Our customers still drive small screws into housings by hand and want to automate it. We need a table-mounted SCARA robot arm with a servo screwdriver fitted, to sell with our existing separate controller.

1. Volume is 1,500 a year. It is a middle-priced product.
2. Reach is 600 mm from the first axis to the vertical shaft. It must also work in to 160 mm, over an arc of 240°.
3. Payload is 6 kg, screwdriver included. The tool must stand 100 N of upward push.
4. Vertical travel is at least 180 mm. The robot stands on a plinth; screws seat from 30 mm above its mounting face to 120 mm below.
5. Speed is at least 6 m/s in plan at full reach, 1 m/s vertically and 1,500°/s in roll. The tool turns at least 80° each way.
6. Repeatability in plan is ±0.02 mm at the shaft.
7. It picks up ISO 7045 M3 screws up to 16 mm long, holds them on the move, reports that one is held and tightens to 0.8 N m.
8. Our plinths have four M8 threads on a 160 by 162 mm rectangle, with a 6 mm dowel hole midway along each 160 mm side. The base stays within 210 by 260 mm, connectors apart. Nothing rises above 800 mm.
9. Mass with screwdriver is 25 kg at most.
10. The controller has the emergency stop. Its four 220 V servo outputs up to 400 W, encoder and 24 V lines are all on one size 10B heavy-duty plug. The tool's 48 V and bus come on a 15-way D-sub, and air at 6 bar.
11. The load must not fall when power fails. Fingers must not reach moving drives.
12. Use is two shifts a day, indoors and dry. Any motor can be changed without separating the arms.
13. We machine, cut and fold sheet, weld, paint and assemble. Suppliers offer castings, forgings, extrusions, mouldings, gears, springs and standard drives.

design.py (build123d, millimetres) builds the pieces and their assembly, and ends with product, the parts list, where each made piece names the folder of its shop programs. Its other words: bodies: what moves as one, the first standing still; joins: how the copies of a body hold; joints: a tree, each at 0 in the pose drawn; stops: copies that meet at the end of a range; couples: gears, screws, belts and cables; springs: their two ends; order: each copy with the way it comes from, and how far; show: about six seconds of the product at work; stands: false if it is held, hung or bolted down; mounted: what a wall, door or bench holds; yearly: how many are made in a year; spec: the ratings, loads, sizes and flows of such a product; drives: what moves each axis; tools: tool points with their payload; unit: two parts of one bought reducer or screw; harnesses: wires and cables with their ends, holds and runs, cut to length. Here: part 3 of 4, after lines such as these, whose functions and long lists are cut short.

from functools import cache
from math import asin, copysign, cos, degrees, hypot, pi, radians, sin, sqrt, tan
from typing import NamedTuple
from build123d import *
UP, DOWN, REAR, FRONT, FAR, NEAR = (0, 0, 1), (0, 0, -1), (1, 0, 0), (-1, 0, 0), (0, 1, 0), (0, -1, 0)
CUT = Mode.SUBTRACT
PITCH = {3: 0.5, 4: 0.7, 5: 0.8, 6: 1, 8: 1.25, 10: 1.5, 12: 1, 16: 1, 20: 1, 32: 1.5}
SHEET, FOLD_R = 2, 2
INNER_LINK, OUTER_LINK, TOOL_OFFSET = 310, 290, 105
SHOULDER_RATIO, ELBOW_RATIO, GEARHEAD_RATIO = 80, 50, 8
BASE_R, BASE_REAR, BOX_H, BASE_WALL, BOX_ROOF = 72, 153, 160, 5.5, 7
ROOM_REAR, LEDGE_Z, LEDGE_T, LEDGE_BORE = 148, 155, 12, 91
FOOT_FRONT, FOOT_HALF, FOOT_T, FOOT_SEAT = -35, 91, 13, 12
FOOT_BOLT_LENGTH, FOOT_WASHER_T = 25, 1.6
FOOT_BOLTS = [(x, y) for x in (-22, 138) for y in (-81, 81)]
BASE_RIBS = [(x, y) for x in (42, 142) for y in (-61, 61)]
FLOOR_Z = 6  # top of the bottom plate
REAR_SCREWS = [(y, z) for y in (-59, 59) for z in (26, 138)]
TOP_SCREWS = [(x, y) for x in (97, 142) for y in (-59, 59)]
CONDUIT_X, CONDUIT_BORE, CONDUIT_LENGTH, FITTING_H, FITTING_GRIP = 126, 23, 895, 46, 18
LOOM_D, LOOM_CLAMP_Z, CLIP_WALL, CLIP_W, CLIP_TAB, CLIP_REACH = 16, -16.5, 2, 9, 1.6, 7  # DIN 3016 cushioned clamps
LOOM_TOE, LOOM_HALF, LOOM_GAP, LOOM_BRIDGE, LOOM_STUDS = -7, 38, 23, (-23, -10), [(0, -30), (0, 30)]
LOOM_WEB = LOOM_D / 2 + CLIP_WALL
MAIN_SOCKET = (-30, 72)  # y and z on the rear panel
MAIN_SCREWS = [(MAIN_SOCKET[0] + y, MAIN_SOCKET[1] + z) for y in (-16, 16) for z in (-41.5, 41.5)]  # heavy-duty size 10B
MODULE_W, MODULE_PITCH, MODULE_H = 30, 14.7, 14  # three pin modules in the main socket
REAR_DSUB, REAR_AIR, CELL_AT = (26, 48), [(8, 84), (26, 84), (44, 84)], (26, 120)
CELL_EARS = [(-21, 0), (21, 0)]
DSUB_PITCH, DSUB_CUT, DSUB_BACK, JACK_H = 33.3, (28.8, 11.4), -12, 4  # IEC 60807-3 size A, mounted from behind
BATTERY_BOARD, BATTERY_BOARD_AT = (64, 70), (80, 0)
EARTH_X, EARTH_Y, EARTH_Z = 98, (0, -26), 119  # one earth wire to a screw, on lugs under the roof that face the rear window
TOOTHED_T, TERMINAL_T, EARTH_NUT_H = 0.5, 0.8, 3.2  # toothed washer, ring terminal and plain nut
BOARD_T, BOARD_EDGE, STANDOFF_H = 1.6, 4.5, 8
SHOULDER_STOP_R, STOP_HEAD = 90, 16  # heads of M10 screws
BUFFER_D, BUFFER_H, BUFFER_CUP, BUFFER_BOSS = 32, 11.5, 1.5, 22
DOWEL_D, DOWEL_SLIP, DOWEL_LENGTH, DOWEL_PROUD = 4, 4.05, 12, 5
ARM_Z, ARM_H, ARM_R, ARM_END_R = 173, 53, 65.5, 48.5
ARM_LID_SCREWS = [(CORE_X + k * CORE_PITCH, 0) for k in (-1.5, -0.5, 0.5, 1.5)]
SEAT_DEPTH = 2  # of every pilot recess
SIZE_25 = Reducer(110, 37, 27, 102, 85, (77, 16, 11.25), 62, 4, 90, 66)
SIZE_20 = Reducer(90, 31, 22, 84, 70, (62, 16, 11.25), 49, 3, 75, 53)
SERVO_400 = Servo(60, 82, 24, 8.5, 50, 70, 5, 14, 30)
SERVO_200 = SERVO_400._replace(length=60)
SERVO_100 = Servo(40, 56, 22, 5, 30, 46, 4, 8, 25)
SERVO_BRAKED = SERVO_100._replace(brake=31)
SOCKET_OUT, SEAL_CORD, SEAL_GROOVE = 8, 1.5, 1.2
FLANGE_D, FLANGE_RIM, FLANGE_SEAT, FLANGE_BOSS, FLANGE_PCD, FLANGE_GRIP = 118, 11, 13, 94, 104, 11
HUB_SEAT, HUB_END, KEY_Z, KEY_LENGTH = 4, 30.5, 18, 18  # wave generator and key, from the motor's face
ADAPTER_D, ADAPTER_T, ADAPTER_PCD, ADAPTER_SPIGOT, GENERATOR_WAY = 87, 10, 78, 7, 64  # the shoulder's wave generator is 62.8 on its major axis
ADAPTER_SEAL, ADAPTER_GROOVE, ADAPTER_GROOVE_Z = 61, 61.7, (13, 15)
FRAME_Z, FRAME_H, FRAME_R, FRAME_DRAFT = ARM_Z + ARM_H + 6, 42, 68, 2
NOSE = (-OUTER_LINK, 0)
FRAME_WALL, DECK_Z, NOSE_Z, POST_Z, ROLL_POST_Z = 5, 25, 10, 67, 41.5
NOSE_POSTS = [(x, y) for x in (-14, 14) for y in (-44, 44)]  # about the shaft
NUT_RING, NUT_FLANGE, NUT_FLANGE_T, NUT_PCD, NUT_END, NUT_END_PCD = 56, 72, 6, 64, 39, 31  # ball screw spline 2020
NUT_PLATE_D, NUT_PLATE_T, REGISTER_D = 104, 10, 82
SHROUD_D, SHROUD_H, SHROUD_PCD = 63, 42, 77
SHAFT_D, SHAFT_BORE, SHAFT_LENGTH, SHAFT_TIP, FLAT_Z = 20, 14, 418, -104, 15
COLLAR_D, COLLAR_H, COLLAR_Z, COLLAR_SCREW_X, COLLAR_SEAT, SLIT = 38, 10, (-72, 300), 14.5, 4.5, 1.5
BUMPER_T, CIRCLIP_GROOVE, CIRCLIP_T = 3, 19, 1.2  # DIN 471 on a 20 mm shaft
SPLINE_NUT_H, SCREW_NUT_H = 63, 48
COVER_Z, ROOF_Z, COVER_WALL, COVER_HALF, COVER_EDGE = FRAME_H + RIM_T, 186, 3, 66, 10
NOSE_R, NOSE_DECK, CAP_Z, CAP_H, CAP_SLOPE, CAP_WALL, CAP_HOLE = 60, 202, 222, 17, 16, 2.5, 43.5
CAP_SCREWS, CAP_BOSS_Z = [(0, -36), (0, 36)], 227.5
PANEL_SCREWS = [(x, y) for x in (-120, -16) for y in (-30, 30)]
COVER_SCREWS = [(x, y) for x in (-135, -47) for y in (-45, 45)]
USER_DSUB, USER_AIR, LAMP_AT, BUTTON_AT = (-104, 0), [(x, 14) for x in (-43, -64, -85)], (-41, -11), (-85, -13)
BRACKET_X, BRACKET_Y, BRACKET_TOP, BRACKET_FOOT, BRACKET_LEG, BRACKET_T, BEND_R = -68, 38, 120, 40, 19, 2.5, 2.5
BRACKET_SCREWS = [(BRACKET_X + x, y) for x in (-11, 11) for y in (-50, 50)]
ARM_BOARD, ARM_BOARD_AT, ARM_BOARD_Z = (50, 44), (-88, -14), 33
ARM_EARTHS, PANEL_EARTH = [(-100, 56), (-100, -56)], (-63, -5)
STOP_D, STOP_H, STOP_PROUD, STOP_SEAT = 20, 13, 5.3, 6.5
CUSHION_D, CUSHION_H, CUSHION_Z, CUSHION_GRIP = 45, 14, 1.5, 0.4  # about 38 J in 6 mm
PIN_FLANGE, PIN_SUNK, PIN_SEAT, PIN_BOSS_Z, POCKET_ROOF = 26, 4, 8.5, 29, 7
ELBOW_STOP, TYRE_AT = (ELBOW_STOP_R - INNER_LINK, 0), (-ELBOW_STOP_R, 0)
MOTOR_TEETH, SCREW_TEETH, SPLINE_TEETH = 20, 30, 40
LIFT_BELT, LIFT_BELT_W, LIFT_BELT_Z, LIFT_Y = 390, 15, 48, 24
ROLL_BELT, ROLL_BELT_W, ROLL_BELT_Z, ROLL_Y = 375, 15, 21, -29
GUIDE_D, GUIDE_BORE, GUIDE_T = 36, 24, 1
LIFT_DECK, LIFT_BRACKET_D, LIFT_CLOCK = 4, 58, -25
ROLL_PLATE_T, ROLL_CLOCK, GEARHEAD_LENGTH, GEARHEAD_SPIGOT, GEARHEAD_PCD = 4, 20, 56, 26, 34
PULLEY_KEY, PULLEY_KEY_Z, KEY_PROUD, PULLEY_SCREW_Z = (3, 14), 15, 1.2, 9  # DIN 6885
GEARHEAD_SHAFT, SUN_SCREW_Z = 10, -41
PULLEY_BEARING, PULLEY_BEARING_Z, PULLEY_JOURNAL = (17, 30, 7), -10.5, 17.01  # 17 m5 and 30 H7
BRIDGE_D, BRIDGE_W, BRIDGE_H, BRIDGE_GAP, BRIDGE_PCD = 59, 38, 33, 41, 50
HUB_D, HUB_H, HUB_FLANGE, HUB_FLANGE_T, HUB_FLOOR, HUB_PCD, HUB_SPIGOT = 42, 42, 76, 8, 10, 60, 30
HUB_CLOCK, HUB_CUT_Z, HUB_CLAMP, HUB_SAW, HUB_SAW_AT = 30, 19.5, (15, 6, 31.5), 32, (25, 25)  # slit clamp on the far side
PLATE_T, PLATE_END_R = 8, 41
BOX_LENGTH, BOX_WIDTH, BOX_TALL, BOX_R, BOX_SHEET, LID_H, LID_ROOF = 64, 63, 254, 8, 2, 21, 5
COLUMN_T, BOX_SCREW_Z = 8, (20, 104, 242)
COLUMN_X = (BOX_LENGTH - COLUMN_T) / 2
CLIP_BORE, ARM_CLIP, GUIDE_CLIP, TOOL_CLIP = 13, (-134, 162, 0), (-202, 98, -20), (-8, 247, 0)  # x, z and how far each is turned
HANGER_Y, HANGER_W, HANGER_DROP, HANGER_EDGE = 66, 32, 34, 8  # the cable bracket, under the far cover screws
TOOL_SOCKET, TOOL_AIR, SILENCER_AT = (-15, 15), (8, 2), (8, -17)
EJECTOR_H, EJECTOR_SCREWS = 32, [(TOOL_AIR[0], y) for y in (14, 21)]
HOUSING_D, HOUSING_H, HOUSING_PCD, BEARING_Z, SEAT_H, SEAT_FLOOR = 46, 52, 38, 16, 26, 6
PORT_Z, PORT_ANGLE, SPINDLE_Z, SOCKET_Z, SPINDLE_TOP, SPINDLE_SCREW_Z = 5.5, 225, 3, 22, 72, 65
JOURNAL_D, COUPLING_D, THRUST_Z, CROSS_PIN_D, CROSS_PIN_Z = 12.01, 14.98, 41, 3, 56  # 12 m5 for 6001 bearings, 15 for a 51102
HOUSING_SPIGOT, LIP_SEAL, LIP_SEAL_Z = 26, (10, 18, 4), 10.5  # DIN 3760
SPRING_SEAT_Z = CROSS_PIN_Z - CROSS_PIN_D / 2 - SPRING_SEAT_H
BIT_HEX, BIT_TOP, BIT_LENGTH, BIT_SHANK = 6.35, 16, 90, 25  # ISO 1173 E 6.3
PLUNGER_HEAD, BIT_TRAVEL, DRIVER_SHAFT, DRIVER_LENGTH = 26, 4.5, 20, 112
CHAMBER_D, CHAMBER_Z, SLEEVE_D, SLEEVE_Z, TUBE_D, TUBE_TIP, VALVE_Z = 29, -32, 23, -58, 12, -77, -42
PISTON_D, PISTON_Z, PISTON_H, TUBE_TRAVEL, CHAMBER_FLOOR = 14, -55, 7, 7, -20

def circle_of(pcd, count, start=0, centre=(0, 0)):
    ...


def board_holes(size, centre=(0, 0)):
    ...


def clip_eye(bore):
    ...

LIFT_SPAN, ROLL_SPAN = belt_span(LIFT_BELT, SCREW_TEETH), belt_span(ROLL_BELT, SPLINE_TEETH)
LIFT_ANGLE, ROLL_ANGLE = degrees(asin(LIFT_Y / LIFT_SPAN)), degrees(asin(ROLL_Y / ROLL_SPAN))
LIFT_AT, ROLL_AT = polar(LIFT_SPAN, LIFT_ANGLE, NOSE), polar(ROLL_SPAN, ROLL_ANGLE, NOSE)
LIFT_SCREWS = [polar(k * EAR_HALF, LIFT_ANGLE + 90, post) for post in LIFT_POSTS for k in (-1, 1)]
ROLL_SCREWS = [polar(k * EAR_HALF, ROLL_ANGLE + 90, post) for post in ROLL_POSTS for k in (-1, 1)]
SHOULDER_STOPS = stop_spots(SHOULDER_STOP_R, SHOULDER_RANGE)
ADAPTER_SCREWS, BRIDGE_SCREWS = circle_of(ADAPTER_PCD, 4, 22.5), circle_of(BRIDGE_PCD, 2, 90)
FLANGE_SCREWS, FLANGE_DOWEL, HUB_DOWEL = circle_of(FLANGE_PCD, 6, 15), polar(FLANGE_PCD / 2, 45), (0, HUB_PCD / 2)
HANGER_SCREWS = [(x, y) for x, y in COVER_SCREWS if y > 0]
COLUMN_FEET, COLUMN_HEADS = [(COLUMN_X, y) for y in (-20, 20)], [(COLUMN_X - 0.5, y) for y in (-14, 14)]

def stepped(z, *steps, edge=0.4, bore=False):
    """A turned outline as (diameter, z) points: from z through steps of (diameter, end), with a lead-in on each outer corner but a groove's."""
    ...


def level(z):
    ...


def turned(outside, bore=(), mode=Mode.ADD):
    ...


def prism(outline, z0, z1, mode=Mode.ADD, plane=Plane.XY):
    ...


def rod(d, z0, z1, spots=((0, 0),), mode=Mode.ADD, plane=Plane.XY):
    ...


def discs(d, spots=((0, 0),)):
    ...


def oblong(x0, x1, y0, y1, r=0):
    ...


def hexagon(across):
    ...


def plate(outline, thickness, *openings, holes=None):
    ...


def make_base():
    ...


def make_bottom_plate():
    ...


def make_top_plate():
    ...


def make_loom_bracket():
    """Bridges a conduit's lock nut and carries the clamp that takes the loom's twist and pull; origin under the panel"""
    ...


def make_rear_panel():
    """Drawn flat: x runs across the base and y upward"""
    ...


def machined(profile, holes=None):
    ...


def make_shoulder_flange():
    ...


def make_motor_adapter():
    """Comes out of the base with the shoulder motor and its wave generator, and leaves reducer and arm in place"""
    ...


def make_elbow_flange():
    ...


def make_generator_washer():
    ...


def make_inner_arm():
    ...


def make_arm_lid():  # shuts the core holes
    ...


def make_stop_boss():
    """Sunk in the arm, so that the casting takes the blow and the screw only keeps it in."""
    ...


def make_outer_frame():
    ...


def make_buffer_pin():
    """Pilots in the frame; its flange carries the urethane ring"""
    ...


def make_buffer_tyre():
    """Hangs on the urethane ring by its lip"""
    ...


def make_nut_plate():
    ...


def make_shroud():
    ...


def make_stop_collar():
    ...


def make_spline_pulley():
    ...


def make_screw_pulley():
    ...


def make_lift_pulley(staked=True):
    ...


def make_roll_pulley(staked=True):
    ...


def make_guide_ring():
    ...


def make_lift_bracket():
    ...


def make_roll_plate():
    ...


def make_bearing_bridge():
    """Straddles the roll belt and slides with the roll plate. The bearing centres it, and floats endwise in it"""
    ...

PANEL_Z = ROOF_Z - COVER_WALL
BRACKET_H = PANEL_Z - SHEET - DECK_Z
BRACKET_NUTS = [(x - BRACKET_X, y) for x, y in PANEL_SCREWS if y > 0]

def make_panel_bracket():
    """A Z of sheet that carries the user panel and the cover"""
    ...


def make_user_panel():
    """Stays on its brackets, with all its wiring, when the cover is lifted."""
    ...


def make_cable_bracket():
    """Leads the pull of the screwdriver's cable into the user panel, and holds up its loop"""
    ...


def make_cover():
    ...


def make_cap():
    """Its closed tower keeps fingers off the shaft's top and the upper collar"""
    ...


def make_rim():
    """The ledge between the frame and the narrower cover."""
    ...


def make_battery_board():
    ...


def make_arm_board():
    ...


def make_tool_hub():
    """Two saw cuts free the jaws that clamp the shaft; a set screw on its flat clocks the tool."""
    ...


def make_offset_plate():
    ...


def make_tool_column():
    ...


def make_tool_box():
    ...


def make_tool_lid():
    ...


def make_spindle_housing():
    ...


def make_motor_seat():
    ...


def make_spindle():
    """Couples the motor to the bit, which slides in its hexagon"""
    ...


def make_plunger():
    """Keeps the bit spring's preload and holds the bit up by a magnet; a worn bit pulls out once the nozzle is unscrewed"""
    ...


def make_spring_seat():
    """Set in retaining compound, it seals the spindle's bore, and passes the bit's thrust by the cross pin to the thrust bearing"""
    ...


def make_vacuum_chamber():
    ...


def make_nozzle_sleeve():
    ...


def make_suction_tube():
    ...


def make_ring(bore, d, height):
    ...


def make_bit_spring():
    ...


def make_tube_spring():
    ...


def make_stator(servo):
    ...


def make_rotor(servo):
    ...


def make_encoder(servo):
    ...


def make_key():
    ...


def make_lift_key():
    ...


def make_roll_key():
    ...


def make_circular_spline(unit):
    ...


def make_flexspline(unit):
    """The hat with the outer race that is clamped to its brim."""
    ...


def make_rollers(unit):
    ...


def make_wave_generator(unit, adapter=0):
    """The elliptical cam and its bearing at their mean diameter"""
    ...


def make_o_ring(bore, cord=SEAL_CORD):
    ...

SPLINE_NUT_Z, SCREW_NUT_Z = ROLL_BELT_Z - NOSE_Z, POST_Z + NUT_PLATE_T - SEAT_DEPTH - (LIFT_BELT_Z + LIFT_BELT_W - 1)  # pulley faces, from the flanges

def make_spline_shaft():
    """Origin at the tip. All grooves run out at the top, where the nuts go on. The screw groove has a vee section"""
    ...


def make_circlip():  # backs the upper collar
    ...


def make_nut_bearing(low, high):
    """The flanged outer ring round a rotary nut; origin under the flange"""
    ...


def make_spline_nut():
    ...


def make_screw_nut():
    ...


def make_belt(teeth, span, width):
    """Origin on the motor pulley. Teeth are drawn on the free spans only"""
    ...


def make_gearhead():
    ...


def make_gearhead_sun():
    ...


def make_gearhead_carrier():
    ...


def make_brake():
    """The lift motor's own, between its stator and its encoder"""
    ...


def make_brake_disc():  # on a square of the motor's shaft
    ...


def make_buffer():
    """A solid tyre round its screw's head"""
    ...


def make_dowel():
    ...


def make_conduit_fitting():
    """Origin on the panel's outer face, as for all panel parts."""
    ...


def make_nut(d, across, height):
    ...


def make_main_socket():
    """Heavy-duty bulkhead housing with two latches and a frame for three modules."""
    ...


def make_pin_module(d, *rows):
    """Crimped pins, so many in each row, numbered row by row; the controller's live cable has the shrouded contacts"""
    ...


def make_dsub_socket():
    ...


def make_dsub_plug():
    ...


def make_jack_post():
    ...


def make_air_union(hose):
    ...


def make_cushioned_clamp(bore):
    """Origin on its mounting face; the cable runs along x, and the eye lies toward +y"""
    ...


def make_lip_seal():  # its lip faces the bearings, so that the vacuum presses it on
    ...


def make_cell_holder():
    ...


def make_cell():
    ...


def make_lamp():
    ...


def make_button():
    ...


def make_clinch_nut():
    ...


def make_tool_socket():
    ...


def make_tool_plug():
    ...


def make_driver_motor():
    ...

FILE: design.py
def make_driver_rotor():
    with BuildPart() as part:
        turned(stepped(-87.9, (17, -10.05), (7.98, DRIVER_SHAFT)))
        prism(oblong(3.5, 5, -4, 4), 6, DRIVER_SHAFT, CUT)
    return part.part


def make_bit():
    tip = BIT_TOP - BIT_LENGTH
    with BuildPart() as part:
        turned([(1, tip), (4.5, tip + 4), (4.5, BIT_TOP)])
        prism(hexagon(BIT_HEX - 0.04), BIT_TOP - BIT_SHANK, BIT_TOP)
        with Locations((0, 0, BIT_TOP - 9.5)):
            Torus(4.8, 2.4, mode=CUT)
        with BuildSketch(level(tip)):
            with GridLocations(3.8, 3.8, 2, 2):
                Rectangle(3, 3)
        extrude(amount=4, mode=CUT)
    return part.part


def make_ejector():
    """Origin under the lid's roof"""
    with BuildPart() as part:
        prism(oblong(0, 16, -25, 25, 2), -EJECTOR_H, 0)
        rod(3, -7, 0, EJECTOR_SCREWS, CUT)
        rod(10, -7, 0, [TOOL_AIR, SILENCER_AT], CUT)
        rod(3, -14, 0, [TOOL_AIR, SILENCER_AT], CUT)
        rod(2.5, -TOOL_AIR[1], -SILENCER_AT[1], [(TOOL_AIR[0], -12)], CUT, Plane.XZ)
        rod(4, -EJECTOR_H, -12, [(TOOL_AIR[0], -8)], CUT)
    return part.part


def make_air_fitting():
    """Origin on the ejector, where the O-ring in its shoulder seals."""
    return machined(([(10, -6), (10, SEAL_GROOVE), (13.8, SEAL_GROOVE), (13.8, 0), (15, 0), (15, 12), (12, 14), (11, 32), (9, 34)], [(4, -6), (4, 20), (6, 20), (6, 34)]))


def make_silencer():
    return machined(([(10, -6), (10, 0), (14, 0), (14, 5), (17, 9), (17, 25), (11, 35)], [(5, -6), (5, 35)]))


def make_air_elbow():
    with BuildPart() as part:
        turned(stepped(-4, (5, 0), (8, 10), edge=0))
        rod(8, 0, 14, [(0, 6)], plane=Plane.YZ)
        rod(2, -4, 7, mode=CUT)
        rod(4, 0, 14, [(0, 6)], CUT, Plane.YZ)
    return part.part


def make_bleed_valve():
    with BuildPart() as part:
        turned(stepped(-3.5, (5, 0), (7.6, 14), (9, 25), edge=0.3))
        rod(5, 0, 7, [(0, 20)], plane=Plane.YZ)
        rod(9, 7, 13, [(0, 20)], plane=Plane.YZ)
        rod(2, -4, 25, mode=CUT)
    return part.part


SCREW_HEADS = {"ISO4762": {3: (5.5, 3, 2.5), 4: (7, 4, 3), 5: (8.5, 5, 4), 6: (10, 6, 5), 8: (13, 8, 6), 10: (16, 10, 8)},
               "ISO7380": {3: (5.7, 1.65, 2), 4: (7.6, 2.2, 2.5)}, "ISO4026": {3: (3, 0, 1.5), 4: (4, 0, 2), 6: (6, 0, 3)}, "TAPPING": {3.5: (6.6, 2.9, 2)}}


@cache
def make_screw(name):
    standard, size = name.split()
    d, length = (float(v) for v in size.lstrip("M").split("x"))
    head, high, key = SCREW_HEADS[standard][d]
    dome = [(head, 0), (head, 0.2 * high), (0.82 * head, 0.65 * high), (0.5 * head, high)]
    crown = {"ISO4762": [(head, 0), (head, 0.9 * high), (0.9 * head, high)], "ISO4026": []}.get(standard, dome)
    with BuildPart() as part:
        turned([(0.77 * d, -length), (d, 0.12 * d - length), (d, 0), *crown])
        prism(hexagon(key), high - 0.6 * key, high, CUT)
    return part.part


# Places in the product
FLIP = Rot(180, 0, 0)
TABLE = Pos(0, 0, FOOT_BOLT_LENGTH - FOOT_SEAT - FOOT_WASHER_T)  # the face that the foot lies on; its bolts end at z = 0, inside the table
INNER = TABLE * Pos(0, 0, ARM_Z)
OUTER = TABLE * Pos(-INNER_LINK, 0, FRAME_Z)
QUILL = OUTER * Pos(*NOSE)
HUB = QUILL * Pos(0, 0, SHAFT_TIP - HUB_FLOOR)
TOOL = HUB * Pos(-TOOL_OFFSET, 0)
HUB_JAWS = HUB * Rot(0, 0, HUB_CLOCK)
SHOULDER = TABLE * Pos(0, 0, LEDGE_Z)
SHOULDER_MOTOR = SHOULDER * Pos(0, 0, -ADAPTER_T)
ELBOW = OUTER * Pos(0, 0, DECK_Z + FLANGE_RIM) * Rot(0, 180, 0)
SHOULDER_GEAR, ELBOW_GEAR = SHOULDER * Pos(0, 0, FLANGE_SEAT), ELBOW * Pos(0, 0, FLANGE_SEAT)
SPLINE_SEAT, SCREW_SEAT = QUILL * Pos(0, 0, NOSE_Z), QUILL * Pos(0, 0, POST_Z + NUT_PLATE_T - SEAT_DEPTH)
SPLINE_WHEEL, SCREW_WHEEL = SPLINE_SEAT * Pos(0, 0, SPLINE_NUT_Z), SCREW_SEAT * Pos(0, 0, -SCREW_NUT_Z) * FLIP
LIFT = OUTER * Pos(*LIFT_AT, POST_Z) * Rot(0, 0, LIFT_ANGLE)
LIFT_MOTOR = LIFT * Pos(0, 0, LIFT_DECK) * Rot(0, 0, LIFT_CLOCK) * FLIP
LIFT_WHEEL = LIFT * Pos(0, 0, LIFT_BELT_Z - POST_Z) * Rot(0, 0, 180)
LIFT_SHAFT = LIFT_MOTOR * Rot(0, 0, 180 + LIFT_CLOCK)
ROLL = OUTER * Pos(*ROLL_AT, ROLL_POST_Z) * Rot(0, 0, ROLL_ANGLE)
GEARHEAD = ROLL * Pos(0, 0, ROLL_PLATE_T) * Rot(0, 0, ROLL_CLOCK) * FLIP
ROLL_MOTOR = GEARHEAD * Pos(0, 0, -GEARHEAD_LENGTH)
ROLL_WHEEL = ROLL * Pos(0, 0, ROLL_BELT_Z - ROLL_POST_Z) * Rot(0, 0, ROLL_CLOCK)
BRIDGE = ROLL * Pos(0, 0, -BRIDGE_H)
BRACKETS = [OUTER * Pos(BRACKET_X, 0, DECK_Z) * Rot(0, 0, turn) for turn in (0, 180)]
COLLARS = [QUILL * Pos(0, 0, z) for z in COLLAR_Z]
PANEL = OUTER * Pos(0, 0, PANEL_Z)
BACK = TABLE * Plane.YZ.offset(BASE_REAR + SHEET).location
CONDUIT_ENDS = [TABLE * Pos(CONDUIT_X, 0, BOX_H + SHEET), PANEL]
LOOM_BRACKETS = [place * Pos(0, 0, -SHEET) for place in CONDUIT_ENDS]
LOOM_CLAMPS = [place * Plane((LOOM_WEB, 0, LOOM_CLAMP_Z), UP, FRONT).location for place in LOOM_BRACKETS]
MODULES = {name: BACK * Pos(*MAIN_SOCKET) * Pos(0, k * MODULE_PITCH) for name, k in (("Shoulder", 1), ("Arm", 0), ("Signal", -1))}
BUFFER = INNER * Pos(-SHOULDER_STOP_R, 0) * FLIP
BOSS, TYRE = INNER * Pos(*ELBOW_STOP, ARM_H + STOP_PROUD - STOP_H), OUTER * Pos(*TYRE_AT, -STOP_PROUD)
DSUBS = [BACK * Pos(*REAR_DSUB), PANEL * Pos(*USER_DSUB) * Rot(0, 0, 90)]
USER_PLUG = DSUBS[1] * Pos(0, 0, JACK_H - 6)
SMALL_UNIONS = [panel * Pos(*spot) for panel, spots in ((BACK, REAR_AIR), (PANEL, USER_AIR)) for spot in spots[:2]]
LARGE_UNIONS = [BACK * Pos(*REAR_AIR[2]), PANEL * Pos(*USER_AIR[2])]
BATTERY_PCB = TABLE * Pos(*BATTERY_BOARD_AT, FLOOR_Z - SHEET + STANDOFF_H)
ARM_PCB = OUTER * Pos(*ARM_BOARD_AT, ARM_BOARD_Z)

# Earth points, masked from the paint; at each a toothed washer lies on the bare metal: two in the base, two in the frame, and the user panel's stud
EARTHS = [*[TABLE * Plane((EARTH_X, y, EARTH_Z), DOWN, REAR).location for y in EARTH_Y], *[OUTER * Pos(*spot, DECK_Z) for spot in ARM_EARTHS],
          PANEL * Pos(*PANEL_EARTH, -SHEET) * FLIP]
DRIVER = TOOL * Pos(0, 0, HOUSING_H + SEAT_H) * FLIP
LID = TOOL * Pos(0, 0, BOX_TALL + LID_H)
EJECTOR = LID * Pos(0, 0, -LID_ROOF)
VACUUM_PORT = TOOL * Rot(0, 0, PORT_ANGLE) * Plane((HOUSING_D / 2 - 1, 0, PORT_Z), UP, REAR).location
CLIPS = [place * Plane((x, y, z), UP, FAR).location * Rot(0, 0, turn)
         for place, y, (x, z, turn) in ((OUTER, HANGER_Y + SHEET, ARM_CLIP), (TOOL, BOX_WIDTH / 2, TOOL_CLIP), (OUTER, HANGER_Y + SHEET, GUIDE_CLIP))]
CELL = BACK * Pos(*CELL_AT, -SHEET) * FLIP
JACK_POSTS = [place * Pos(x, y) for place in DSUBS for x, y in circle_of(DSUB_PITCH, 2)]


def seats(place, z, spots=((0, 0),), head=UP):
    return [place * Plane((x, y, z), z_dir=head).location for x, y in spots]


def joint_screws(name, flange, motor, unit, ring, spline, motor_body, output_body):
    return {
        f"{name} ring screw": (ring, output_body, seats(flange, FLANGE_SEAT + unit.height - unit.ring_h, circle_of(unit.ring_pcd, 12), DOWN)),
        f"{name} spline screw": (spline, motor_body, seats(flange, unit.screw + 1, circle_of(*unit.spline_holes), DOWN)),
        f"{name} motor screw": ("ISO4762 M5x16", motor_body, seats(motor, -SERVO_400.flange, circle_of(SERVO_400.pcd, 4, 45), DOWN)),
        f"{name} generator screw": ("ISO4762 M4x12", f"{name.lower()} rotor", seats(motor, HUB_END + SHEET)),
    }


CLINCH_NUTS = [*[nut for place in BRACKETS for nut in seats(place, BRACKET_H - BRACKET_T, BRACKET_NUTS, DOWN)],
               *seats(PANEL, -SHEET, COVER_SCREWS, DOWN), *seats(BACK, -SHEET, MAIN_SCREWS, DOWN)]
# Pressed studs, each with the thickness under its nut: four for the loom brackets, two for the loom clamps and three for the cable clips
STUDS = [*[(stud, 2 * SHEET) for place in CONDUIT_ENDS for stud in seats(place, 0, LOOM_STUDS, DOWN)],
         *[(place * Pos(0, clip_eye(LOOM_D), -SHEET), SHEET + CLIP_TAB) for place in LOOM_CLAMPS],
         *[(place * Pos(0, clip_eye(CLIP_BORE), -sheet), sheet + CLIP_TAB) for place, sheet in zip(CLIPS, (SHEET, BOX_SHEET, SHEET))]]

# Screws: size, the body that carries them, and their places. Those of the drives and stops are grade 12.9 and set with threadlocker.
SCREWS = {
    "Foot bolt": (f"ISO4762 M8x{FOOT_BOLT_LENGTH}", "base", seats(TABLE, FOOT_SEAT + FOOT_WASHER_T, FOOT_BOLTS)),
    "Base earth screw": ("ISO4762 M4x10", "base", [place * Pos(0, 0, TOOTHED_T + TERMINAL_T) for place in EARTHS[:2]]),
    "Bottom plate screw": ("ISO7380 M4x10", "base", seats(TABLE, FLOOR_Z - SHEET, BASE_RIBS, DOWN)),
    "Top plate screw": ("ISO7380 M4x10", "base", seats(TABLE, BOX_H + SHEET, TOP_SCREWS)),
    "Rear panel screw": ("ISO7380 M4x10", "base", seats(BACK, 0, REAR_SCREWS)),
    "Main socket screw": ("ISO4762 M4x10", "base", seats(BACK, 4, MAIN_SCREWS)),
    "Cell holder screw": ("ISO7380 M3x8", "base", seats(CELL, -SHEET, CELL_EARS, DOWN)),
    "Battery board screw": ("ISO7380 M3x8", "base", seats(BATTERY_PCB, BOARD_T, board_holes(BATTERY_BOARD))),
    "Shoulder stop screw": ("ISO4762 M10x20", "base", seats(TABLE, BOX_H, SHOULDER_STOPS)),
    "Shoulder flange screw": ("ISO4762 M5x20", "base", seats(SHOULDER, -FLANGE_GRIP, FLANGE_SCREWS, DOWN)),
    **joint_screws("Shoulder", SHOULDER, SHOULDER_MOTOR, SIZE_25, "ISO4762 M4x35", "ISO4762 M4x16", "base", "inner arm"),
    "Adapter screw": ("ISO4762 M4x18", "base", seats(SHOULDER_MOTOR, 0, ADAPTER_SCREWS, DOWN)),
    "Buffer screw": ("ISO4762 M10x20", "inner arm", seats(BUFFER, BUFFER_CUP)),
    "Arm lid screw": ("ISO7380 M4x10", "inner arm", seats(INNER, -SHEET, ARM_LID_SCREWS, DOWN)),
    "Elbow stop screw": ("ISO4762 M6x20", "inner arm", seats(BOSS, STOP_SEAT)),
    **joint_screws("Elbow", ELBOW, ELBOW, SIZE_20, "ISO4762 M3x30", "ISO4762 M3x16", "outer arm", "inner arm"),
    "Elbow flange screw": ("ISO4762 M5x20", "outer arm", seats(ELBOW, 0, FLANGE_SCREWS, DOWN)),
    "Frame stop screw": ("ISO4762 M8x25", "outer arm", seats(TYRE, PIN_SEAT, head=DOWN)),
    "Spline bearing screw": ("ISO7380 M4x14", "outer arm", seats(SPLINE_SEAT, NUT_FLANGE_T, circle_of(NUT_PCD, 6, 30))),
    "Screw bearing screw": ("ISO4762 M4x14", "outer arm", seats(SCREW_SEAT, NUT_FLANGE_T, circle_of(NUT_PCD, 6, 30))),
    "Nut plate screw": ("ISO4762 M4x20", "outer arm", seats(QUILL, POST_Z + NUT_PLATE_T, NOSE_POSTS)),
    "Shroud screw": ("ISO7380 M3x8", "outer arm", seats(QUILL, -2.5, circle_of(SHROUD_PCD, 3), DOWN)),
    "Spline pulley screw": ("ISO4762 M3x12", "spline nut", seats(SPLINE_WHEEL, 6, circle_of(NUT_END_PCD, 6))),
    "Screw pulley screw": ("ISO4762 M3x12", "screw nut", seats(SCREW_WHEEL, 6, circle_of(NUT_END_PCD, 6))),
    "Lift motor screw": ("ISO4762 M4x10", "outer arm", seats(LIFT_MOTOR, -SERVO_100.flange, circle_of(SERVO_100.pcd, 2, 45), DOWN)),
    "Lift bracket screw": ("ISO4762 M4x14", "outer arm", seats(OUTER, POST_Z + LIFT_DECK + 0.8, LIFT_SCREWS)),
    "Lift set screw": ("ISO4026 M4x8", "lift rotor", seats(LIFT_WHEEL, PULLEY_SCREW_Z, [(SERVO_100.shaft / 2 + KEY_PROUD + 8, 0)], REAR)),
    "Roll motor screw": ("ISO4762 M4x12", "outer arm", seats(ROLL_MOTOR, -SERVO_100.flange, circle_of(SERVO_100.pcd, 2, 45), DOWN)),
    "Sun set screw": ("ISO4026 M4x6", "roll rotor", seats(GEARHEAD, SUN_SCREW_Z, [(9.5, 0)], REAR)),
    "Gearhead screw": ("ISO7380 M4x10", "outer arm", seats(GEARHEAD, ROLL_PLATE_T, circle_of(GEARHEAD_PCD, 4, 45))),
    "Bridge screw": ("ISO7380 M4x40", "outer arm", seats(BRIDGE, 0, BRIDGE_SCREWS, DOWN)),
    "Roll plate screw": ("ISO4762 M4x12", "outer arm", seats(OUTER, ROLL_POST_Z + ROLL_PLATE_T + 0.8, ROLL_SCREWS)),
    "Roll set screw": ("ISO4026 M4x6", "roll pulley", seats(ROLL_WHEEL, PULLEY_SCREW_Z, [(GEARHEAD_SHAFT / 2 + KEY_PROUD + 6, 0)], REAR)),
    "Bracket screw": ("ISO4762 M4x10", "outer arm", seats(OUTER, DECK_Z + BRACKET_T, BRACKET_SCREWS)),
    "Arm board screw": ("ISO7380 M3x8", "outer arm", seats(ARM_PCB, BOARD_T, board_holes(ARM_BOARD))),
    "Earth screw": ("ISO4762 M4x8", "outer arm", [place * Pos(0, 0, TOOTHED_T + TERMINAL_T) for place in EARTHS[2:4]]),
    "User panel screw": ("ISO7380 M4x8", "outer arm", seats(PANEL, 0, PANEL_SCREWS)),
    "Cover screw": ("ISO7380 M4x10", "outer arm", [PANEL * Pos(*spot, COVER_WALL + SHEET * (spot in HANGER_SCREWS)) for spot in COVER_SCREWS]),
    "Plug screw": ("ISO4762 M3x10", "outer arm", seats(DSUBS[1], JACK_H + 7, circle_of(DSUB_PITCH, 2))),
    "Collar screw": ("ISO4762 M4x12", "shaft", [seats(place, COLLAR_H / 2, [(COLLAR_SCREW_X, COLLAR_SEAT)], FAR)[0] for place in COLLARS]),
    "Hub screw": ("ISO4762 M6x16", "shaft", seats(HUB, HUB_FLANGE_T, circle_of(HUB_PCD, 4, 45))),
    "Hub set screw": ("ISO4026 M6x10", "shaft", seats(HUB_JAWS, HUB_FLOOR + FLAT_Z, [(-SHAFT_D / 2 - 9, 0)], FRONT)),
    "Hub clamp screw": ("ISO4762 M6x16", "shaft", seats(HUB_JAWS, HUB_CLAMP[2], [HUB_CLAMP[:2]], FAR)),
    "Ejector screw": ("ISO7380 M3x8", "shaft", seats(LID, -2, EJECTOR_SCREWS)),
    "Housing screw": ("ISO4762 M4x12", "shaft", seats(TOOL, 4 - PLATE_T, circle_of(HOUSING_PCD, 4), DOWN)),
    "Column screw": ("ISO4762 M4x12", "shaft", seats(TOOL, 4 - PLATE_T, COLUMN_FEET, DOWN)),
    "Seat screw": ("ISO4762 M3x12", "shaft", seats(TOOL, HOUSING_H + SEAT_FLOOR, circle_of(HOUSING_PCD, 4, 45))),
    "Driver screw": ("ISO4762 M3x10", "shaft", seats(DRIVER, -5, circle_of(HOUSING_PCD, 4), DOWN)),
    "Lid screw": ("ISO4762 M3x25", "shaft", seats(LID, -3.5, COLUMN_HEADS)),
    "Box screw": ("ISO7380 M3x8", "shaft", [seats(TOOL, z, [(COLUMN_X, k * BOX_WIDTH / 2)], (0, k, 0))[0] for k in (-1, 1) for z in BOX_SCREW_Z]),
    "Spindle set screw": ("ISO4026 M3x4", "spindle", seats(TOOL, SPINDLE_SCREW_Z, [(7.5, 0)], REAR)),
}


def screws(name):
    size, _, places = SCREWS[name]
    return [place * make_screw(size) for place in places]


def many(piece, places):
    return [place * piece for place in places]


if __name__ == "__main__":
    SEAL_Z = SEAL_GROOVE / 2
    assembly = Compound(children=[
        TABLE * make_base(),  # Base-1
        TABLE * Pos(0, 0, FLOOR_Z - SHEET) * make_bottom_plate(),  # Bottom plate-1
        TABLE * Pos(0, 0, BOX_H) * make_top_plate(),  # Top plate-1
        BACK * Pos(0, 0, -SHEET) * make_rear_panel(),  # Rear panel-1
        BACK * Pos(*MAIN_SOCKET) * make_main_socket(),  # Main socket-1
        MODULES["Shoulder"] * make_pin_module(2.5, 3, 3),  # Shoulder module-1
        MODULES["Arm"] * make_pin_module(1.6, 6, 6),  # Arm module-1
        MODULES["Signal"] * make_pin_module(1.6, 6, 5, 6),  # Signal module-1
        BATTERY_PCB * make_battery_board(),  # Battery board-1
        CELL * make_cell_holder(),  # Cell holder-1
        CELL * make_cell(),  # Backup cell-1
        *many(make_nut(3, 5.5, 2.4), seats(CELL, 2, CELL_EARS)),  # Cell holder nut
        *many(make_ring(3, 4.2, STANDOFF_H), seats(BATTERY_PCB, -STANDOFF_H, board_holes(BATTERY_BOARD))),  # Standoff
        *many(make_ring(8.4, 16, FOOT_WASHER_T), seats(TABLE, FOOT_SEAT, FOOT_BOLTS)),  # Foot washer
        *many(make_dowel(), seats(SHOULDER, DOWEL_PROUD, [FLANGE_DOWEL], DOWN) + seats(HUB, DOWEL_PROUD, [HUB_DOWEL], DOWN)),  # Dowel
        *many(make_ring(4.3, 8, TOOTHED_T), EARTHS),  # Earth washer
        EARTHS[4] * Pos(0, 0, -SHEET) * plate(discs(4), 12),  # Earth stud-1
        *many(make_nut(4, 7, EARTH_NUT_H), [EARTHS[4] * Pos(0, 0, TOOTHED_T + z) for z in (0, EARTH_NUT_H + TERMINAL_T)]),  # Earth nut
        BUFFER * make_buffer(),  # Buffer-1
        BOSS * make_stop_boss(),  # Stop boss-1
        TYRE * make_buffer_pin(),  # Buffer pin-1
        TYRE * Pos(0, 0, CUSHION_Z) * make_ring(STOP_D, CUSHION_D, CUSHION_H),  # Elbow buffer-1
        TYRE * make_buffer_tyre(),  # Buffer tyre-1
        SHOULDER * make_shoulder_flange(),  # Shoulder flange-1
        SHOULDER_MOTOR * make_motor_adapter(),  # Motor adapter-1
        SHOULDER_MOTOR * Pos(0, 0, sum(ADAPTER_GROOVE_Z) / 2) * make_o_ring(ADAPTER_SEAL),  # Adapter seal-1
        SHOULDER_MOTOR * make_stator(SERVO_400),  # Shoulder stator-1
        SHOULDER_MOTOR * make_rotor(SERVO_400),  # Shoulder rotor-1
        SHOULDER_MOTOR * make_encoder(SERVO_400),  # Shoulder encoder-1
        SHOULDER_MOTOR * make_wave_generator(SIZE_25, ADAPTER_T),  # Shoulder wave generator-1
        SHOULDER_GEAR * make_circular_spline(SIZE_25),  # Shoulder circular spline-1
        SHOULDER_GEAR * make_rollers(SIZE_25),  # Shoulder crossed rollers-1
        SHOULDER_GEAR * make_flexspline(SIZE_25),  # Shoulder flexspline-1
        SHOULDER_GEAR * Pos(0, 0, SEAL_Z) * make_o_ring(SIZE_25.spline_seal),  # Shoulder spline seal-1
        SHOULDER_GEAR * Pos(0, 0, SIZE_25.height - SEAL_Z) * make_o_ring(SIZE_25.ring_seal),  # Shoulder ring seal-1
        *many(make_key(), [SHOULDER_MOTOR, ELBOW]),  # Key
        *many(make_o_ring(SERVO_400.spigot), seats(SHOULDER_MOTOR, SEAL_Z) + seats(ELBOW, SEAL_Z)),  # Motor seal
        *many(make_generator_washer(), seats(SHOULDER_MOTOR, HUB_END) + seats(ELBOW, HUB_END)),  # Generator washer
        INNER * make_inner_arm(),  # Inner arm-1
        INNER * Pos(0, 0, -SHEET) * make_arm_lid(),  # Arm lid-1
        ELBOW * make_elbow_flange(),  # Elbow flange-1
        ELBOW * make_stator(SERVO_200),  # Elbow stator-1
        ELBOW * make_rotor(SERVO_200),  # Elbow rotor-1
        ELBOW * make_encoder(SERVO_200),  # Elbow encoder-1
        ELBOW * make_wave_generator(SIZE_20),  # Elbow wave generator-1
        ELBOW_GEAR * make_circular_spline(SIZE_20),  # Elbow circular spline-1
        ELBOW_GEAR * make_rollers(SIZE_20),  # Elbow crossed rollers-1
        ELBOW_GEAR * make_flexspline(SIZE_20),  # Elbow flexspline-1
        ELBOW_GEAR * Pos(0, 0, SEAL_Z) * make_o_ring(SIZE_20.spline_seal),  # Elbow spline seal-1
        ELBOW_GEAR * Pos(0, 0, SIZE_20.height - SEAL_Z) * make_o_ring(SIZE_20.ring_seal),  # Elbow ring seal-1
        OUTER * make_outer_frame(),  # Outer frame-1
        QUILL * make_shroud(),  # Shroud-1
        QUILL * Pos(0, 0, POST_Z) * make_nut_plate(),  # Nut plate-1
        SPLINE_SEAT * make_nut_bearing(-7.5, NUT_FLANGE_T),  # Spline nut bearing-1
        SPLINE_SEAT * make_spline_nut(),  # Spline nut-1
        SCREW_SEAT * make_nut_bearing(0, 18),  # Screw nut bearing-1
        SCREW_SEAT * make_screw_nut(),  # Screw nut-1
        QUILL * Pos(0, 0, SHAFT_TIP) * make_spline_shaft(),  # Spline shaft-1
        *many(make_stop_collar(), COLLARS),  # Stop collar
        COLLARS[1] * Pos(0, 0, COLLAR_H) * make_circlip(),  # Circlip-1
        *many(make_ring(SHAFT_D + 1, 34, BUMPER_T), seats(SPLINE_WHEEL, -SPLINE_NUT_H, head=DOWN) + seats(SCREW_WHEEL, -SCREW_NUT_H, head=DOWN)),  # Lift bumper
        SPLINE_WHEEL * make_spline_pulley(),  # Spline pulley-1
        SCREW_WHEEL * make_screw_pulley(),  # Screw pulley-1
        LIFT * make_lift_bracket(),  # Lift bracket-1
        LIFT_MOTOR * make_stator(SERVO_100),  # Lift stator-1
        LIFT_SHAFT * make_rotor(SERVO_BRAKED),  # Lift rotor-1
        LIFT_MOTOR * make_encoder(SERVO_BRAKED),  # Lift encoder-1
        LIFT_WHEEL * make_lift_pulley(),  # Lift pulley-1
        LIFT * Pos(0, 0, LIFT_BELT_Z - POST_Z) * make_belt(SCREW_TEETH, LIFT_SPAN, LIFT_BELT_W),  # Lift belt-1
        LIFT_MOTOR * make_brake(),  # Brake-1
        LIFT_SHAFT * make_brake_disc(),  # Brake disc-1
        LIFT_SHAFT * make_lift_key(),  # Lift key-1
        ROLL * make_roll_plate(),  # Roll plate-1
        GEARHEAD * make_gearhead(),  # Gearhead-1
        GEARHEAD * make_gearhead_sun(),  # Gearhead sun-1
        GEARHEAD * make_gearhead_carrier(),  # Gearhead carrier-1
        GEARHEAD * make_roll_key(),  # Roll key-1
        ROLL_MOTOR * make_stator(SERVO_100),  # Roll stator-1
        ROLL_MOTOR * make_rotor(SERVO_100),  # Roll rotor-1
        ROLL_MOTOR * make_encoder(SERVO_100),  # Roll encoder-1
        ROLL_WHEEL * make_roll_pulley(),  # Roll pulley-1
        ROLL_WHEEL * Pos(0, 0, PULLEY_BEARING_Z) * make_ring(PULLEY_BEARING[0], 21.2, PULLEY_BEARING[2]),  # Pulley bearing inner-1
        ROLL_WHEEL * Pos(0, 0, PULLEY_BEARING_Z) * make_ring(21.26, *PULLEY_BEARING[1:]),  # Pulley bearing outer-1
        BRIDGE * make_bearing_bridge(),  # Bearing bridge-1
        ROLL * Pos(0, 0, ROLL_BELT_Z - ROLL_POST_Z) * make_belt(SPLINE_TEETH, ROLL_SPAN, ROLL_BELT_W),  # Roll belt-1
        *many(make_guide_ring(), [wheel * Pos(0, 0, z) for wheel, belt in ((LIFT_WHEEL, LIFT_BELT_W), (ROLL_WHEEL, ROLL_BELT_W)) for z in (-1 - GUIDE_T, belt + 1)]),  # Guide ring
        *many(make_ring(4.3, 9, 0.8), seats(OUTER, POST_Z + LIFT_DECK, LIFT_SCREWS) + seats(OUTER, ROLL_POST_Z + ROLL_PLATE_T, ROLL_SCREWS)),  # Washer
        ARM_PCB * make_arm_board(),  # Arm board-1
        *many(make_panel_bracket(), BRACKETS),  # Panel bracket
        *many(make_clinch_nut(), CLINCH_NUTS),  # Clinch nut
        OUTER * make_rim(),  # Rim-1
        OUTER * make_cover(),  # Cover-1
        QUILL * Pos(0, 0, CAP_Z) * make_cap(),  # Cap-1
        *many(make_screw("TAPPING 3.5x9.5"), seats(QUILL, CAP_BOSS_Z - CAP_WALL, CAP_SCREWS, DOWN)),  # Cap screw
        PANEL * Pos(0, 0, -SHEET) * make_user_panel(),  # User panel-1
        *many(make_conduit_fitting(), CONDUIT_ENDS),  # Conduit fitting
        *many(make_nut(32, 36, 5), [place * Pos(0, 0, -SHEET) * FLIP for place in CONDUIT_ENDS]),  # Conduit nut
        *many(make_loom_bracket(), LOOM_BRACKETS),  # Loom bracket
        *many(make_cushioned_clamp(LOOM_D), LOOM_CLAMPS),  # Loom clamp
        *many(plate(discs(4), 10), [stud for stud, _ in STUDS]),  # Stud
        *many(make_nut(4, 7, 5), [stud * Pos(0, 0, grip) for stud, grip in STUDS]),  # Stud nut
        *many(make_dsub_socket(), [place * Pos(0, 0, -SHEET - 1) for place in DSUBS]),  # User socket
        *many(make_jack_post(), JACK_POSTS),  # Jack post
        *many(make_nut(3, 5.5, 2.4), [place * Pos(0, 0, -1 - SHEET) * Rot(180, 0, 90) for place in JACK_POSTS]),  # Jack nut
        USER_PLUG * make_dsub_plug(),  # User plug-1
        *many(make_air_union(4), SMALL_UNIONS),  # Small union
        *many(make_air_union(6), LARGE_UNIONS),  # Large union
        PANEL * Pos(*BUTTON_AT) * make_button(),  # Brake button-1
        *many(make_nut(12, 14, 3), [place * Pos(0, 0, -SHEET) * FLIP for place in [*SMALL_UNIONS, *LARGE_UNIONS, PANEL * Pos(*BUTTON_AT)]]),  # Panel nut
        PANEL * Pos(*LAMP_AT) * make_lamp(),  # Lamp-1
        PANEL * Pos(*LAMP_AT, -SHEET) * FLIP * make_nut(16, 20, 4),  # Lamp nut-1
        HUB_JAWS * make_tool_hub(),  # Tool hub-1
        TOOL * make_offset_plate(),  # Offset plate-1
        TOOL * make_tool_column(),  # Tool column-1
        TOOL * make_tool_box(),  # Tool box-1
        TOOL * Pos(0, 0, BOX_TALL) * make_tool_lid(),  # Tool lid-1
        TOOL * make_spindle_housing(),  # Spindle housing-1
        *many(make_ring(17.16, 28, 8), seats(TOOL, BEARING_Z) + seats(TOOL, BEARING_Z + 8)),  # Spindle bearing outer
        *many(make_ring(12, 17.1, 8), seats(TOOL, BEARING_Z) + seats(TOOL, BEARING_Z + 8)),  # Spindle bearing inner
        TOOL * Pos(0, 0, THRUST_Z) * make_ring(15, 28, 2.95),  # Thrust shaft washer-1
        TOOL * Pos(0, 0, THRUST_Z + 3) * make_ring(16, 28, 6),  # Thrust housing washer-1
        TOOL * make_spindle(),  # Spindle-1
        TOOL * make_bit(),  # Bit-1
        TOOL * Pos(0, 0, BIT_TOP) * FLIP * make_plunger(),  # Plunger-1
        TOOL * Pos(0, 0, BIT_TOP + 0.05) * plate(discs(4), 3),  # Magnet-1
        TOOL * Pos(0, 0, PLUNGER_HEAD) * make_bit_spring(),  # Bit spring-1
        TOOL * Pos(0, 0, SPRING_SEAT_Z) * make_spring_seat(),  # Spring seat-1
        TOOL * Pos(0, 0, LIP_SEAL_Z) * make_lip_seal(),  # Spindle seal-1
        *many(make_o_ring(18.5), seats(TOOL, 1 - PLATE_T) + seats(TOOL, CHAMBER_Z + 1)),  # Nozzle seal
        TOOL * Plane((0, 7, CROSS_PIN_Z), z_dir=NEAR).location * make_ring(1.8, CROSS_PIN_D, 14),  # Cross pin-1
        TOOL * Pos(0, 0, HOUSING_H) * make_motor_seat(),  # Motor seat-1
        DRIVER * make_driver_motor(),  # Driver motor-1
        DRIVER * make_driver_rotor(),  # Driver rotor-1
        TOOL * make_vacuum_chamber(),  # Vacuum chamber-1
        TOOL * make_nozzle_sleeve(),  # Nozzle sleeve-1
        TOOL * make_suction_tube(),  # Suction tube-1
        TOOL * Pos(0, 0, PISTON_Z + PISTON_H) * make_tube_spring(),  # Tube spring-1
        TOOL * Plane((SLEEVE_D / 2 - 0.8, 0, VALVE_Z), UP, REAR).location * make_bleed_valve(),  # Bleed valve-1
        VACUUM_PORT * make_air_elbow(),  # Air elbow-1
        EJECTOR * make_ejector(),  # Ejector-1
        EJECTOR * Pos(*TOOL_AIR) * make_air_fitting(),  # Air fitting-1
        EJECTOR * Pos(*TOOL_AIR, SEAL_Z) * make_o_ring(10),  # Air fitting seal-1
        EJECTOR * Pos(*SILENCER_AT) * make_silencer(),  # Silencer-1
        LID * Pos(*TOOL_SOCKET) * make_tool_socket(),  # Tool socket-1
        LID * Pos(*TOOL_SOCKET, 9) * FLIP * make_tool_plug(),  # Tool plug-1
        OUTER * make_cable_bracket(),  # Cable bracket-1
        *many(make_cushioned_clamp(CLIP_BORE), CLIPS),  # Cable clip
        *screws("Foot bolt"),  # Foot bolt
        *screws("Base earth screw"),  # Base earth screw
        *screws("Bottom plate screw"),  # Bottom plate screw
        *screws("Top plate screw"),  # Top plate screw
        *screws("Rear panel screw"),  # Rear panel screw
        *screws("Main socket screw"),  # Main socket screw
        *screws("Cell holder screw"),  # Cell holder screw
        *screws("Battery board screw"),  # Battery board screw
        *screws("Buffer screw"),  # Buffer screw
        *screws("Shoulder flange screw"),  # Shoulder flange screw
        *screws("Shoulder ring screw"),  # Shoulder ring screw
        *screws("Shoulder spline screw"),  # Shoulder spline screw
        *screws("Shoulder motor screw"),  # Shoulder motor screw
        *screws("Adapter screw"),  # Adapter screw
        *screws("Shoulder generator screw"),  # Shoulder generator screw
        *screws("Shoulder stop screw"),  # Shoulder stop screw
        *screws("Arm lid screw"),  # Arm lid screw
        *screws("Elbow stop screw"),  # Elbow stop screw
        *screws("Elbow ring screw"),  # Elbow ring screw
        *screws("Elbow spline screw"),  # Elbow spline screw
        *screws("Elbow motor screw"),  # Elbow motor screw
        *screws("Elbow generator screw"),  # Elbow generator screw
        *screws("Elbow flange screw"),  # Elbow flange screw
        *screws("Frame stop screw"),  # Frame stop screw
        *screws("Spline bearing screw"),  # Spline bearing screw
        *screws("Screw bearing screw"),  # Screw bearing screw
        *screws("Nut plate screw"),  # Nut plate screw
        *screws("Shroud screw"),  # Shroud screw
        *screws("Spline pulley screw"),  # Spline pulley screw
        *screws("Screw pulley screw"),  # Screw pulley screw
        *screws("Lift motor screw"),  # Lift motor screw
        *screws("Lift bracket screw"),  # Lift bracket screw
        *screws("Lift set screw"),  # Lift set screw

        *screws("Roll motor screw"),  # Roll motor screw
        *screws("Sun set screw"),  # Sun set screw
        *screws("Gearhead screw"),  # Gearhead screw
        *screws("Bridge screw"),  # Bridge screw
        *screws("Roll plate screw"),  # Roll plate screw
        *screws("Roll set screw"),  # Roll set screw
        *screws("Bracket screw"),  # Bracket screw
        *screws("Arm board screw"),  # Arm board screw
        *screws("Earth screw"),  # Earth screw
        *screws("User panel screw"),  # User panel screw
        *screws("Cover screw"),  # Cover screw
        *screws("Plug screw"),  # Plug screw
        *screws("Collar screw"),  # Collar screw
        *screws("Hub screw"),  # Hub screw
        *screws("Hub set screw"),  # Hub set screw
        *screws("Hub clamp screw"),  # Hub clamp screw
        *screws("Ejector screw"),  # Ejector screw
        *screws("Housing screw"),  # Housing screw
        *screws("Column screw"),  # Column screw
        *screws("Seat screw"),  # Seat screw
        *screws("Driver screw"),  # Driver screw
        *screws("Lid screw"),  # Lid screw
        *screws("Box screw"),  # Box screw
        *screws("Spindle set screw"),  # Spindle set screw
    ])


def made(name, material, finish, **more):
    return {name: {"folder": name.lower().replace(" ", "_"), "material": material, "finish": finish, **more}}


def bought(name, what, grams, finish="steel", material="steel", threads=()):
    return {name: {"bought": what, "grams": grams, "finish": finish, "material": material, "threads": list(threads)}}


def thread(d, z0, z1, spots=((0, 0),), male=False, pitch=None):
    return [{"male": male, "d": d, "pitch": pitch or PITCH.get(d, 1), "from": [x, y, z0], "to": [x, y, z1]} for x, y in spots]


def cross_thread(d, x0, x1, z):
    return [{"male": False, "d": d, "pitch": PITCH[d], "from": [x0, 0, z], "to": [x1, 0, z]}]


def servo_pieces(name, watts, servo, grams):
    what = f"AC servo motor 220 V {watts} W, {servo.side} mm flange, with absolute encoder and shaft seal ({name.lower()})"
    what += ", and spring-applied brake 24 V 7 W, 0.32 N m" * bool(servo.brake)
    brake = {**bought("Brake", what, 190, "black paint"), **bought("Brake disc", what, 10)} if servo.brake else {}
    end_screw = thread(4, servo.shaft_length, servo.shaft_length - 13) if servo.shaft > 10 else ()
    return {**bought(f"{name} stator", what, round(0.66 * grams), "black paint"), **bought(f"{name} rotor", what, round(0.26 * grams), threads=end_screw),
            **bought(f"{name} encoder", what, round(0.08 * grams), "black plastic", "PBT-GF30"), **brake}


def reducer_pieces(name, size, ratio, unit, grams):
    what = f"strain wave reducer size {size}, {ratio}:1, hat type with crossed roller bearing"
    return {**bought(f"{name} circular spline", what, round(0.38 * grams), threads=thread(unit.screw, 0, 11, circle_of(*unit.spline_holes))),
            **bought(f"{name} flexspline", what, round(0.46 * grams)), **bought(f"{name} crossed rollers", what, round(0.03 * grams)),
            **bought(f"{name} wave generator", what, round(0.13 * grams)),
            f"{name} spline seal": {"bought": f"ORING {unit.spline_seal}x{SEAL_CORD}"}, f"{name} ring seal": {"bought": f"ORING {unit.ring_seal}x{SEAL_CORD}"}}


CAST, BAR, LIGHT_SHEET, STEEL_SHEET, STAINLESS = "aluminium A356", "aluminium 6061-T6", "aluminium 5052-H32", "steel DC01", "stainless steel 303"
TOUGH = "alloy steel 42CrMo4"
SILVER, WHITE, BLUE = "#c9cacc paint", "#ececec paint", "#1478d8 plastic"
BALL_SPLINE = "ball screw spline 20 mm, lead 20, hollow, with two rotary nuts"
PLANETARY = f"planetary gearbox 40 mm, {GEARHEAD_RATIO}:1, 160 N radial"
MAIN_CONNECTOR = "modular heavy-duty bulkhead connector 10B, male crimp modules of 6, 12 and 17 pins and earth, 250 V 10 A"
DRIVER_SERVO = "brushless servo gearmotor 48 V 50 W, 1 N m, with encoder and built-in CANopen drive"
THRUST = "thrust ball bearing 51102"
PIECES = {
    **made("Base", CAST, SILVER), **made("Inner arm", CAST, SILVER), **made("Outer frame", CAST, SILVER),
    **made("Cover", "ABS", "#f0f0f0 plastic"), **made("Cap", "ABS", BLUE), **made("Rim", "ABS", BLUE),
    **made("Bottom plate", STEEL_SHEET, "zinc steel"), **made("Top plate", STEEL_SHEET, "zinc steel"), **made("Rear panel", STEEL_SHEET, "zinc steel"),
    **made("User panel", STEEL_SHEET, WHITE), **made("Panel bracket", STEEL_SHEET, "zinc steel"), **made("Generator washer", STEEL_SHEET, "zinc steel"),
    **made("Guide ring", STEEL_SHEET, "zinc steel"), **made("Roll plate", "mild steel S235", "zinc steel"), **made("Arm lid", LIGHT_SHEET, SILVER),
    **made("Shoulder flange", BAR, "aluminium"), **made("Elbow flange", BAR, "aluminium"), **made("Nut plate", BAR, "aluminium"),
    **made("Shroud", BAR, "aluminium"), **made("Lift bracket", "mild steel S235", "zinc steel"), **made("Stop collar", STAINLESS, "stainless steel"),
    **made("Motor adapter", BAR, "aluminium"), **made("Bearing bridge", BAR, "aluminium"),
    **made("Stop boss", TOUGH, "zinc steel"), **made("Buffer pin", TOUGH, "zinc steel"), **made("Buffer tyre", TOUGH, "zinc steel"),
    **made("Spline pulley", BAR, "aluminium"), **made("Screw pulley", BAR, "aluminium"),
    **made("Lift pulley", BAR, "aluminium", set=True), **made("Roll pulley", BAR, "aluminium", set=True),
    **made("Battery board", "FR4", "green plastic"), **made("Arm board", "FR4", "green plastic"),
    **made("Loom bracket", STEEL_SHEET, "zinc steel"), **made("Cable bracket", STEEL_SHEET, WHITE),
    **made("Tool hub", STAINLESS, "stainless steel"), **made("Offset plate", BAR, "aluminium"),
    **made("Tool column", BAR, "aluminium"), **made("Tool box", LIGHT_SHEET, WHITE), **made("Tool lid", BAR, WHITE),
    **made("Spindle housing", BAR, "aluminium", threads=thread(20, 2 - PLATE_T, 9 - PLATE_T)),
    **made("Motor seat", BAR, "aluminium"), **made("Spindle", TOUGH, "blackened steel"),
    **made("Vacuum chamber", STAINLESS, "stainless steel", threads=thread(20, -0.5, 2 - PLATE_T, male=True) + thread(20, CHAMBER_Z + 2, CHAMBER_Z + 9)),
    **made("Nozzle sleeve", STAINLESS, "stainless steel", threads=thread(20, CHAMBER_Z + 7, CHAMBER_Z + 2, male=True)),
    **made("Plunger", STAINLESS, "stainless steel"), **made("Spring seat", STAINLESS, "stainless steel"),
    **made("Suction tube", STAINLESS, "stainless steel"), **made("Bit spring", "spring steel", "steel"), **made("Tube spring", "spring steel", "steel"),
    **servo_pieces("Shoulder", 400, SERVO_400, 1400), **servo_pieces("Elbow", 200, SERVO_200, 1000),
    **servo_pieces("Lift", 100, SERVO_BRAKED, 500), **servo_pieces("Roll", 100, SERVO_100, 500),
    **reducer_pieces("Shoulder", 25, SHOULDER_RATIO, SIZE_25, 1310), **reducer_pieces("Elbow", 20, ELBOW_RATIO, SIZE_20, 810),
    **bought("Spline shaft", BALL_SPLINE, 500, "chrome"), **bought("Spline nut bearing", BALL_SPLINE, 190), **bought("Screw nut bearing", BALL_SPLINE, 190),
    **bought("Spline nut", BALL_SPLINE, 370, threads=thread(3, SPLINE_NUT_Z, SPLINE_NUT_Z - 8, circle_of(NUT_END_PCD, 6))),
    **bought("Screw nut", BALL_SPLINE, 360, threads=thread(3, -SCREW_NUT_Z, 8 - SCREW_NUT_Z, circle_of(NUT_END_PCD, 6))),
    **bought("Lift belt", f"timing belt AT5-{LIFT_BELT}, {LIFT_BELT_W} wide, steel cords", 20, "black rubber", "TPU"),
    **bought("Roll belt", f"timing belt AT5-{ROLL_BELT}, {ROLL_BELT_W} wide, steel cords", 19, "black rubber", "TPU"),
    **bought("Gearhead", PLANETARY, 230, threads=thread(4, 0, -8, circle_of(GEARHEAD_PCD, 4, 45)) + thread(4, -GEARHEAD_LENGTH, 10 - GEARHEAD_LENGTH, circle_of(SERVO_100.pcd, 2, 45))),
    **bought("Gearhead sun", PLANETARY, 35, threads=cross_thread(4, 10, 4, SUN_SCREW_Z)), **bought("Gearhead carrier", PLANETARY, 90),
    **bought("Lift bumper", f"self-adhesive urethane washer 21 x 34 x {BUMPER_T}, 90 Shore A", 2, "dark grey plastic", "polyurethane"),
    "Circlip": {"bought": "circlip DIN 471 20x1.2", "grams": 1.3, "finish": "steel", "material": "spring steel", "flexible": True},
    **bought("Key", f"parallel key DIN 6885 A 5x5x{KEY_LENGTH}", 3), **bought("Earth washer", "toothed lock washer DIN 6798 A 4.3", 0.2),
    **bought("Roll key", "parallel key DIN 6885 A 3x3x14", 1), **bought("Lift key", "parallel key DIN 6885 A 3x3x14", 1),
    **bought("Cross pin", "spring pin ISO 8752 3x14", 0.5),
    **bought("Backup cell", "primary cell ER14250, half AA, 3.6 V 1.2 Ah", 10),
    **bought("Cell holder", "half AA cell holder with solder lugs", 3, "black plastic", "PP"),
    **bought("Buffer", f"urethane bumper {BUFFER_D} x {BUFFER_H}, 95 Shore A, on a steel cup for M10", 12, "#e6e2d6 plastic", "polyurethane"),
    **bought("Elbow buffer", f"urethane spring tube {CUSHION_D} x {STOP_D}, {CUSHION_H} long, 95 Shore A", 21, "#e6e2d6 plastic", "TPU"),
    **bought("Main socket", MAIN_CONNECTOR, 165, "grey paint", "aluminium"), **bought("Shoulder module", MAIN_CONNECTOR, 15, "grey plastic", "PC V0"),
    **bought("Arm module", MAIN_CONNECTOR, 15, "grey plastic", "PC V0"), **bought("Signal module", MAIN_CONNECTOR, 15, "grey plastic", "PC V0"),
    **bought("Conduit fitting", "swivel conduit fitting NW23, M32x1.5", 35, "black plastic", "PA6", thread(32, 0, -11, male=True)),
    **bought("Conduit nut", "lock nut M32x1.5", 13, material="brass", threads=thread(32, 0, 5)),
    **bought("User socket", "D-sub 15 panel socket, crimp contacts", 9),
    **bought("Jack post", "D-sub jack post M3", 1, threads=thread(3, 0, -6.5, male=True) + thread(3, JACK_H, 0.4)),
    **bought("User plug", "D-sub 15 plug with metal hood", 35, "zinc", "zinc"),
    **bought("Small union", "push-in bulkhead union 4 mm", 14, "dark grey plastic", "brass", thread(12, 0, -12, male=True)),
    **bought("Large union", "push-in bulkhead union 6 mm", 14, "dark grey plastic", "brass", thread(12, 0, -12, male=True)),
    **bought("Brake button", "push button 12 mm, normally open, 24 V 2 A", 8, threads=thread(12, 0, -8, male=True)),
    **bought("Panel nut", "panel nut M12x1", 1.4, material="brass", threads=thread(12, 0, 3)),
    **bought("Lamp", "LED dome indicator 24 V 0.5 W", 14, "#f06a20 plastic", "PC", thread(16, 0, -10, male=True)),
    **bought("Lamp nut", "panel nut M16x1", 5, material="brass", threads=thread(16, 0, 4)),
    **bought("Driver motor", DRIVER_SERVO, 300, "black paint"), **bought("Driver rotor", DRIVER_SERVO, 120),
    **bought("Thrust shaft washer", THRUST, 8), **bought("Thrust housing washer", THRUST, 14),
    **bought("Bit", f"hardened screwdriver bit PH1 x {BIT_LENGTH}, ISO 1173 E 6.3", 15),
    **bought("Ejector", "vacuum ejector, 0.7 mm nozzle, 6 bar, with vacuum switch 24 V PNP", 60, "aluminium", "aluminium",
             thread(10, 0, -7, [TOOL_AIR, SILENCER_AT], pitch=1) + thread(3, 0, -7, EJECTOR_SCREWS)),
    **bought("Air fitting", "push-in fitting 6 mm, M10x1", 12, "#7a4a9a plastic", "brass", thread(10, 0, -6, male=True, pitch=1)),
    **bought("Silencer", "exhaust silencer M10x1", 5, "#1c4f9c plastic", "HDPE", thread(10, 0, -6, male=True, pitch=1)),
    **bought("Air elbow", "swivel push-in elbow 4 mm, M5", 4, material="brass", threads=thread(5, 0, -4, male=True)),
    **bought("Bleed valve", "needle valve M5", 9, "chrome", "brass", thread(5, 0, -3.5, male=True)),
    **bought("Tool socket", "M17 panel socket, 12 contacts", 25, threads=thread(16, 0, -6, male=True) + thread(17, 9, 18, male=True)),
    **bought("Tool plug", "M17 plug, 12 contacts, with boot", 45, "black plastic", "zinc", thread(17, 0, -10)),
    **bought("Cable clip", f"cushioned steel P-clip DIN 3016, {CLIP_BORE} x {CLIP_W}", 5, "black rubber"),
    **bought("Loom clamp", f"cushioned steel P-clip DIN 3016, {LOOM_D} x {CLIP_W}", 7, "black rubber"),
    **bought("Spindle seal", "rotary shaft seal DIN 3760 10x18x4", 2, "black rubber", "rubber NBR"),
    "Nozzle seal": {"bought": "ORING 18.5x1.5"}, "Air fitting seal": {"bought": "ORING 10x1.5"},
    "Spindle bearing outer": {"bought": "BEARING 6001"}, "Spindle bearing inner": {"bought": "BEARING 6001"},
    "Pulley bearing outer": {"bought": "BEARING 6903"}, "Pulley bearing inner": {"bought": "BEARING 6903"},
    "Adapter seal": {"bought": f"ORING {ADAPTER_SEAL}x{SEAL_CORD}"}, "Earth stud": {"bought": "STUD M4x12"}, "Earth nut": {"bought": "ISO4032 M4"},
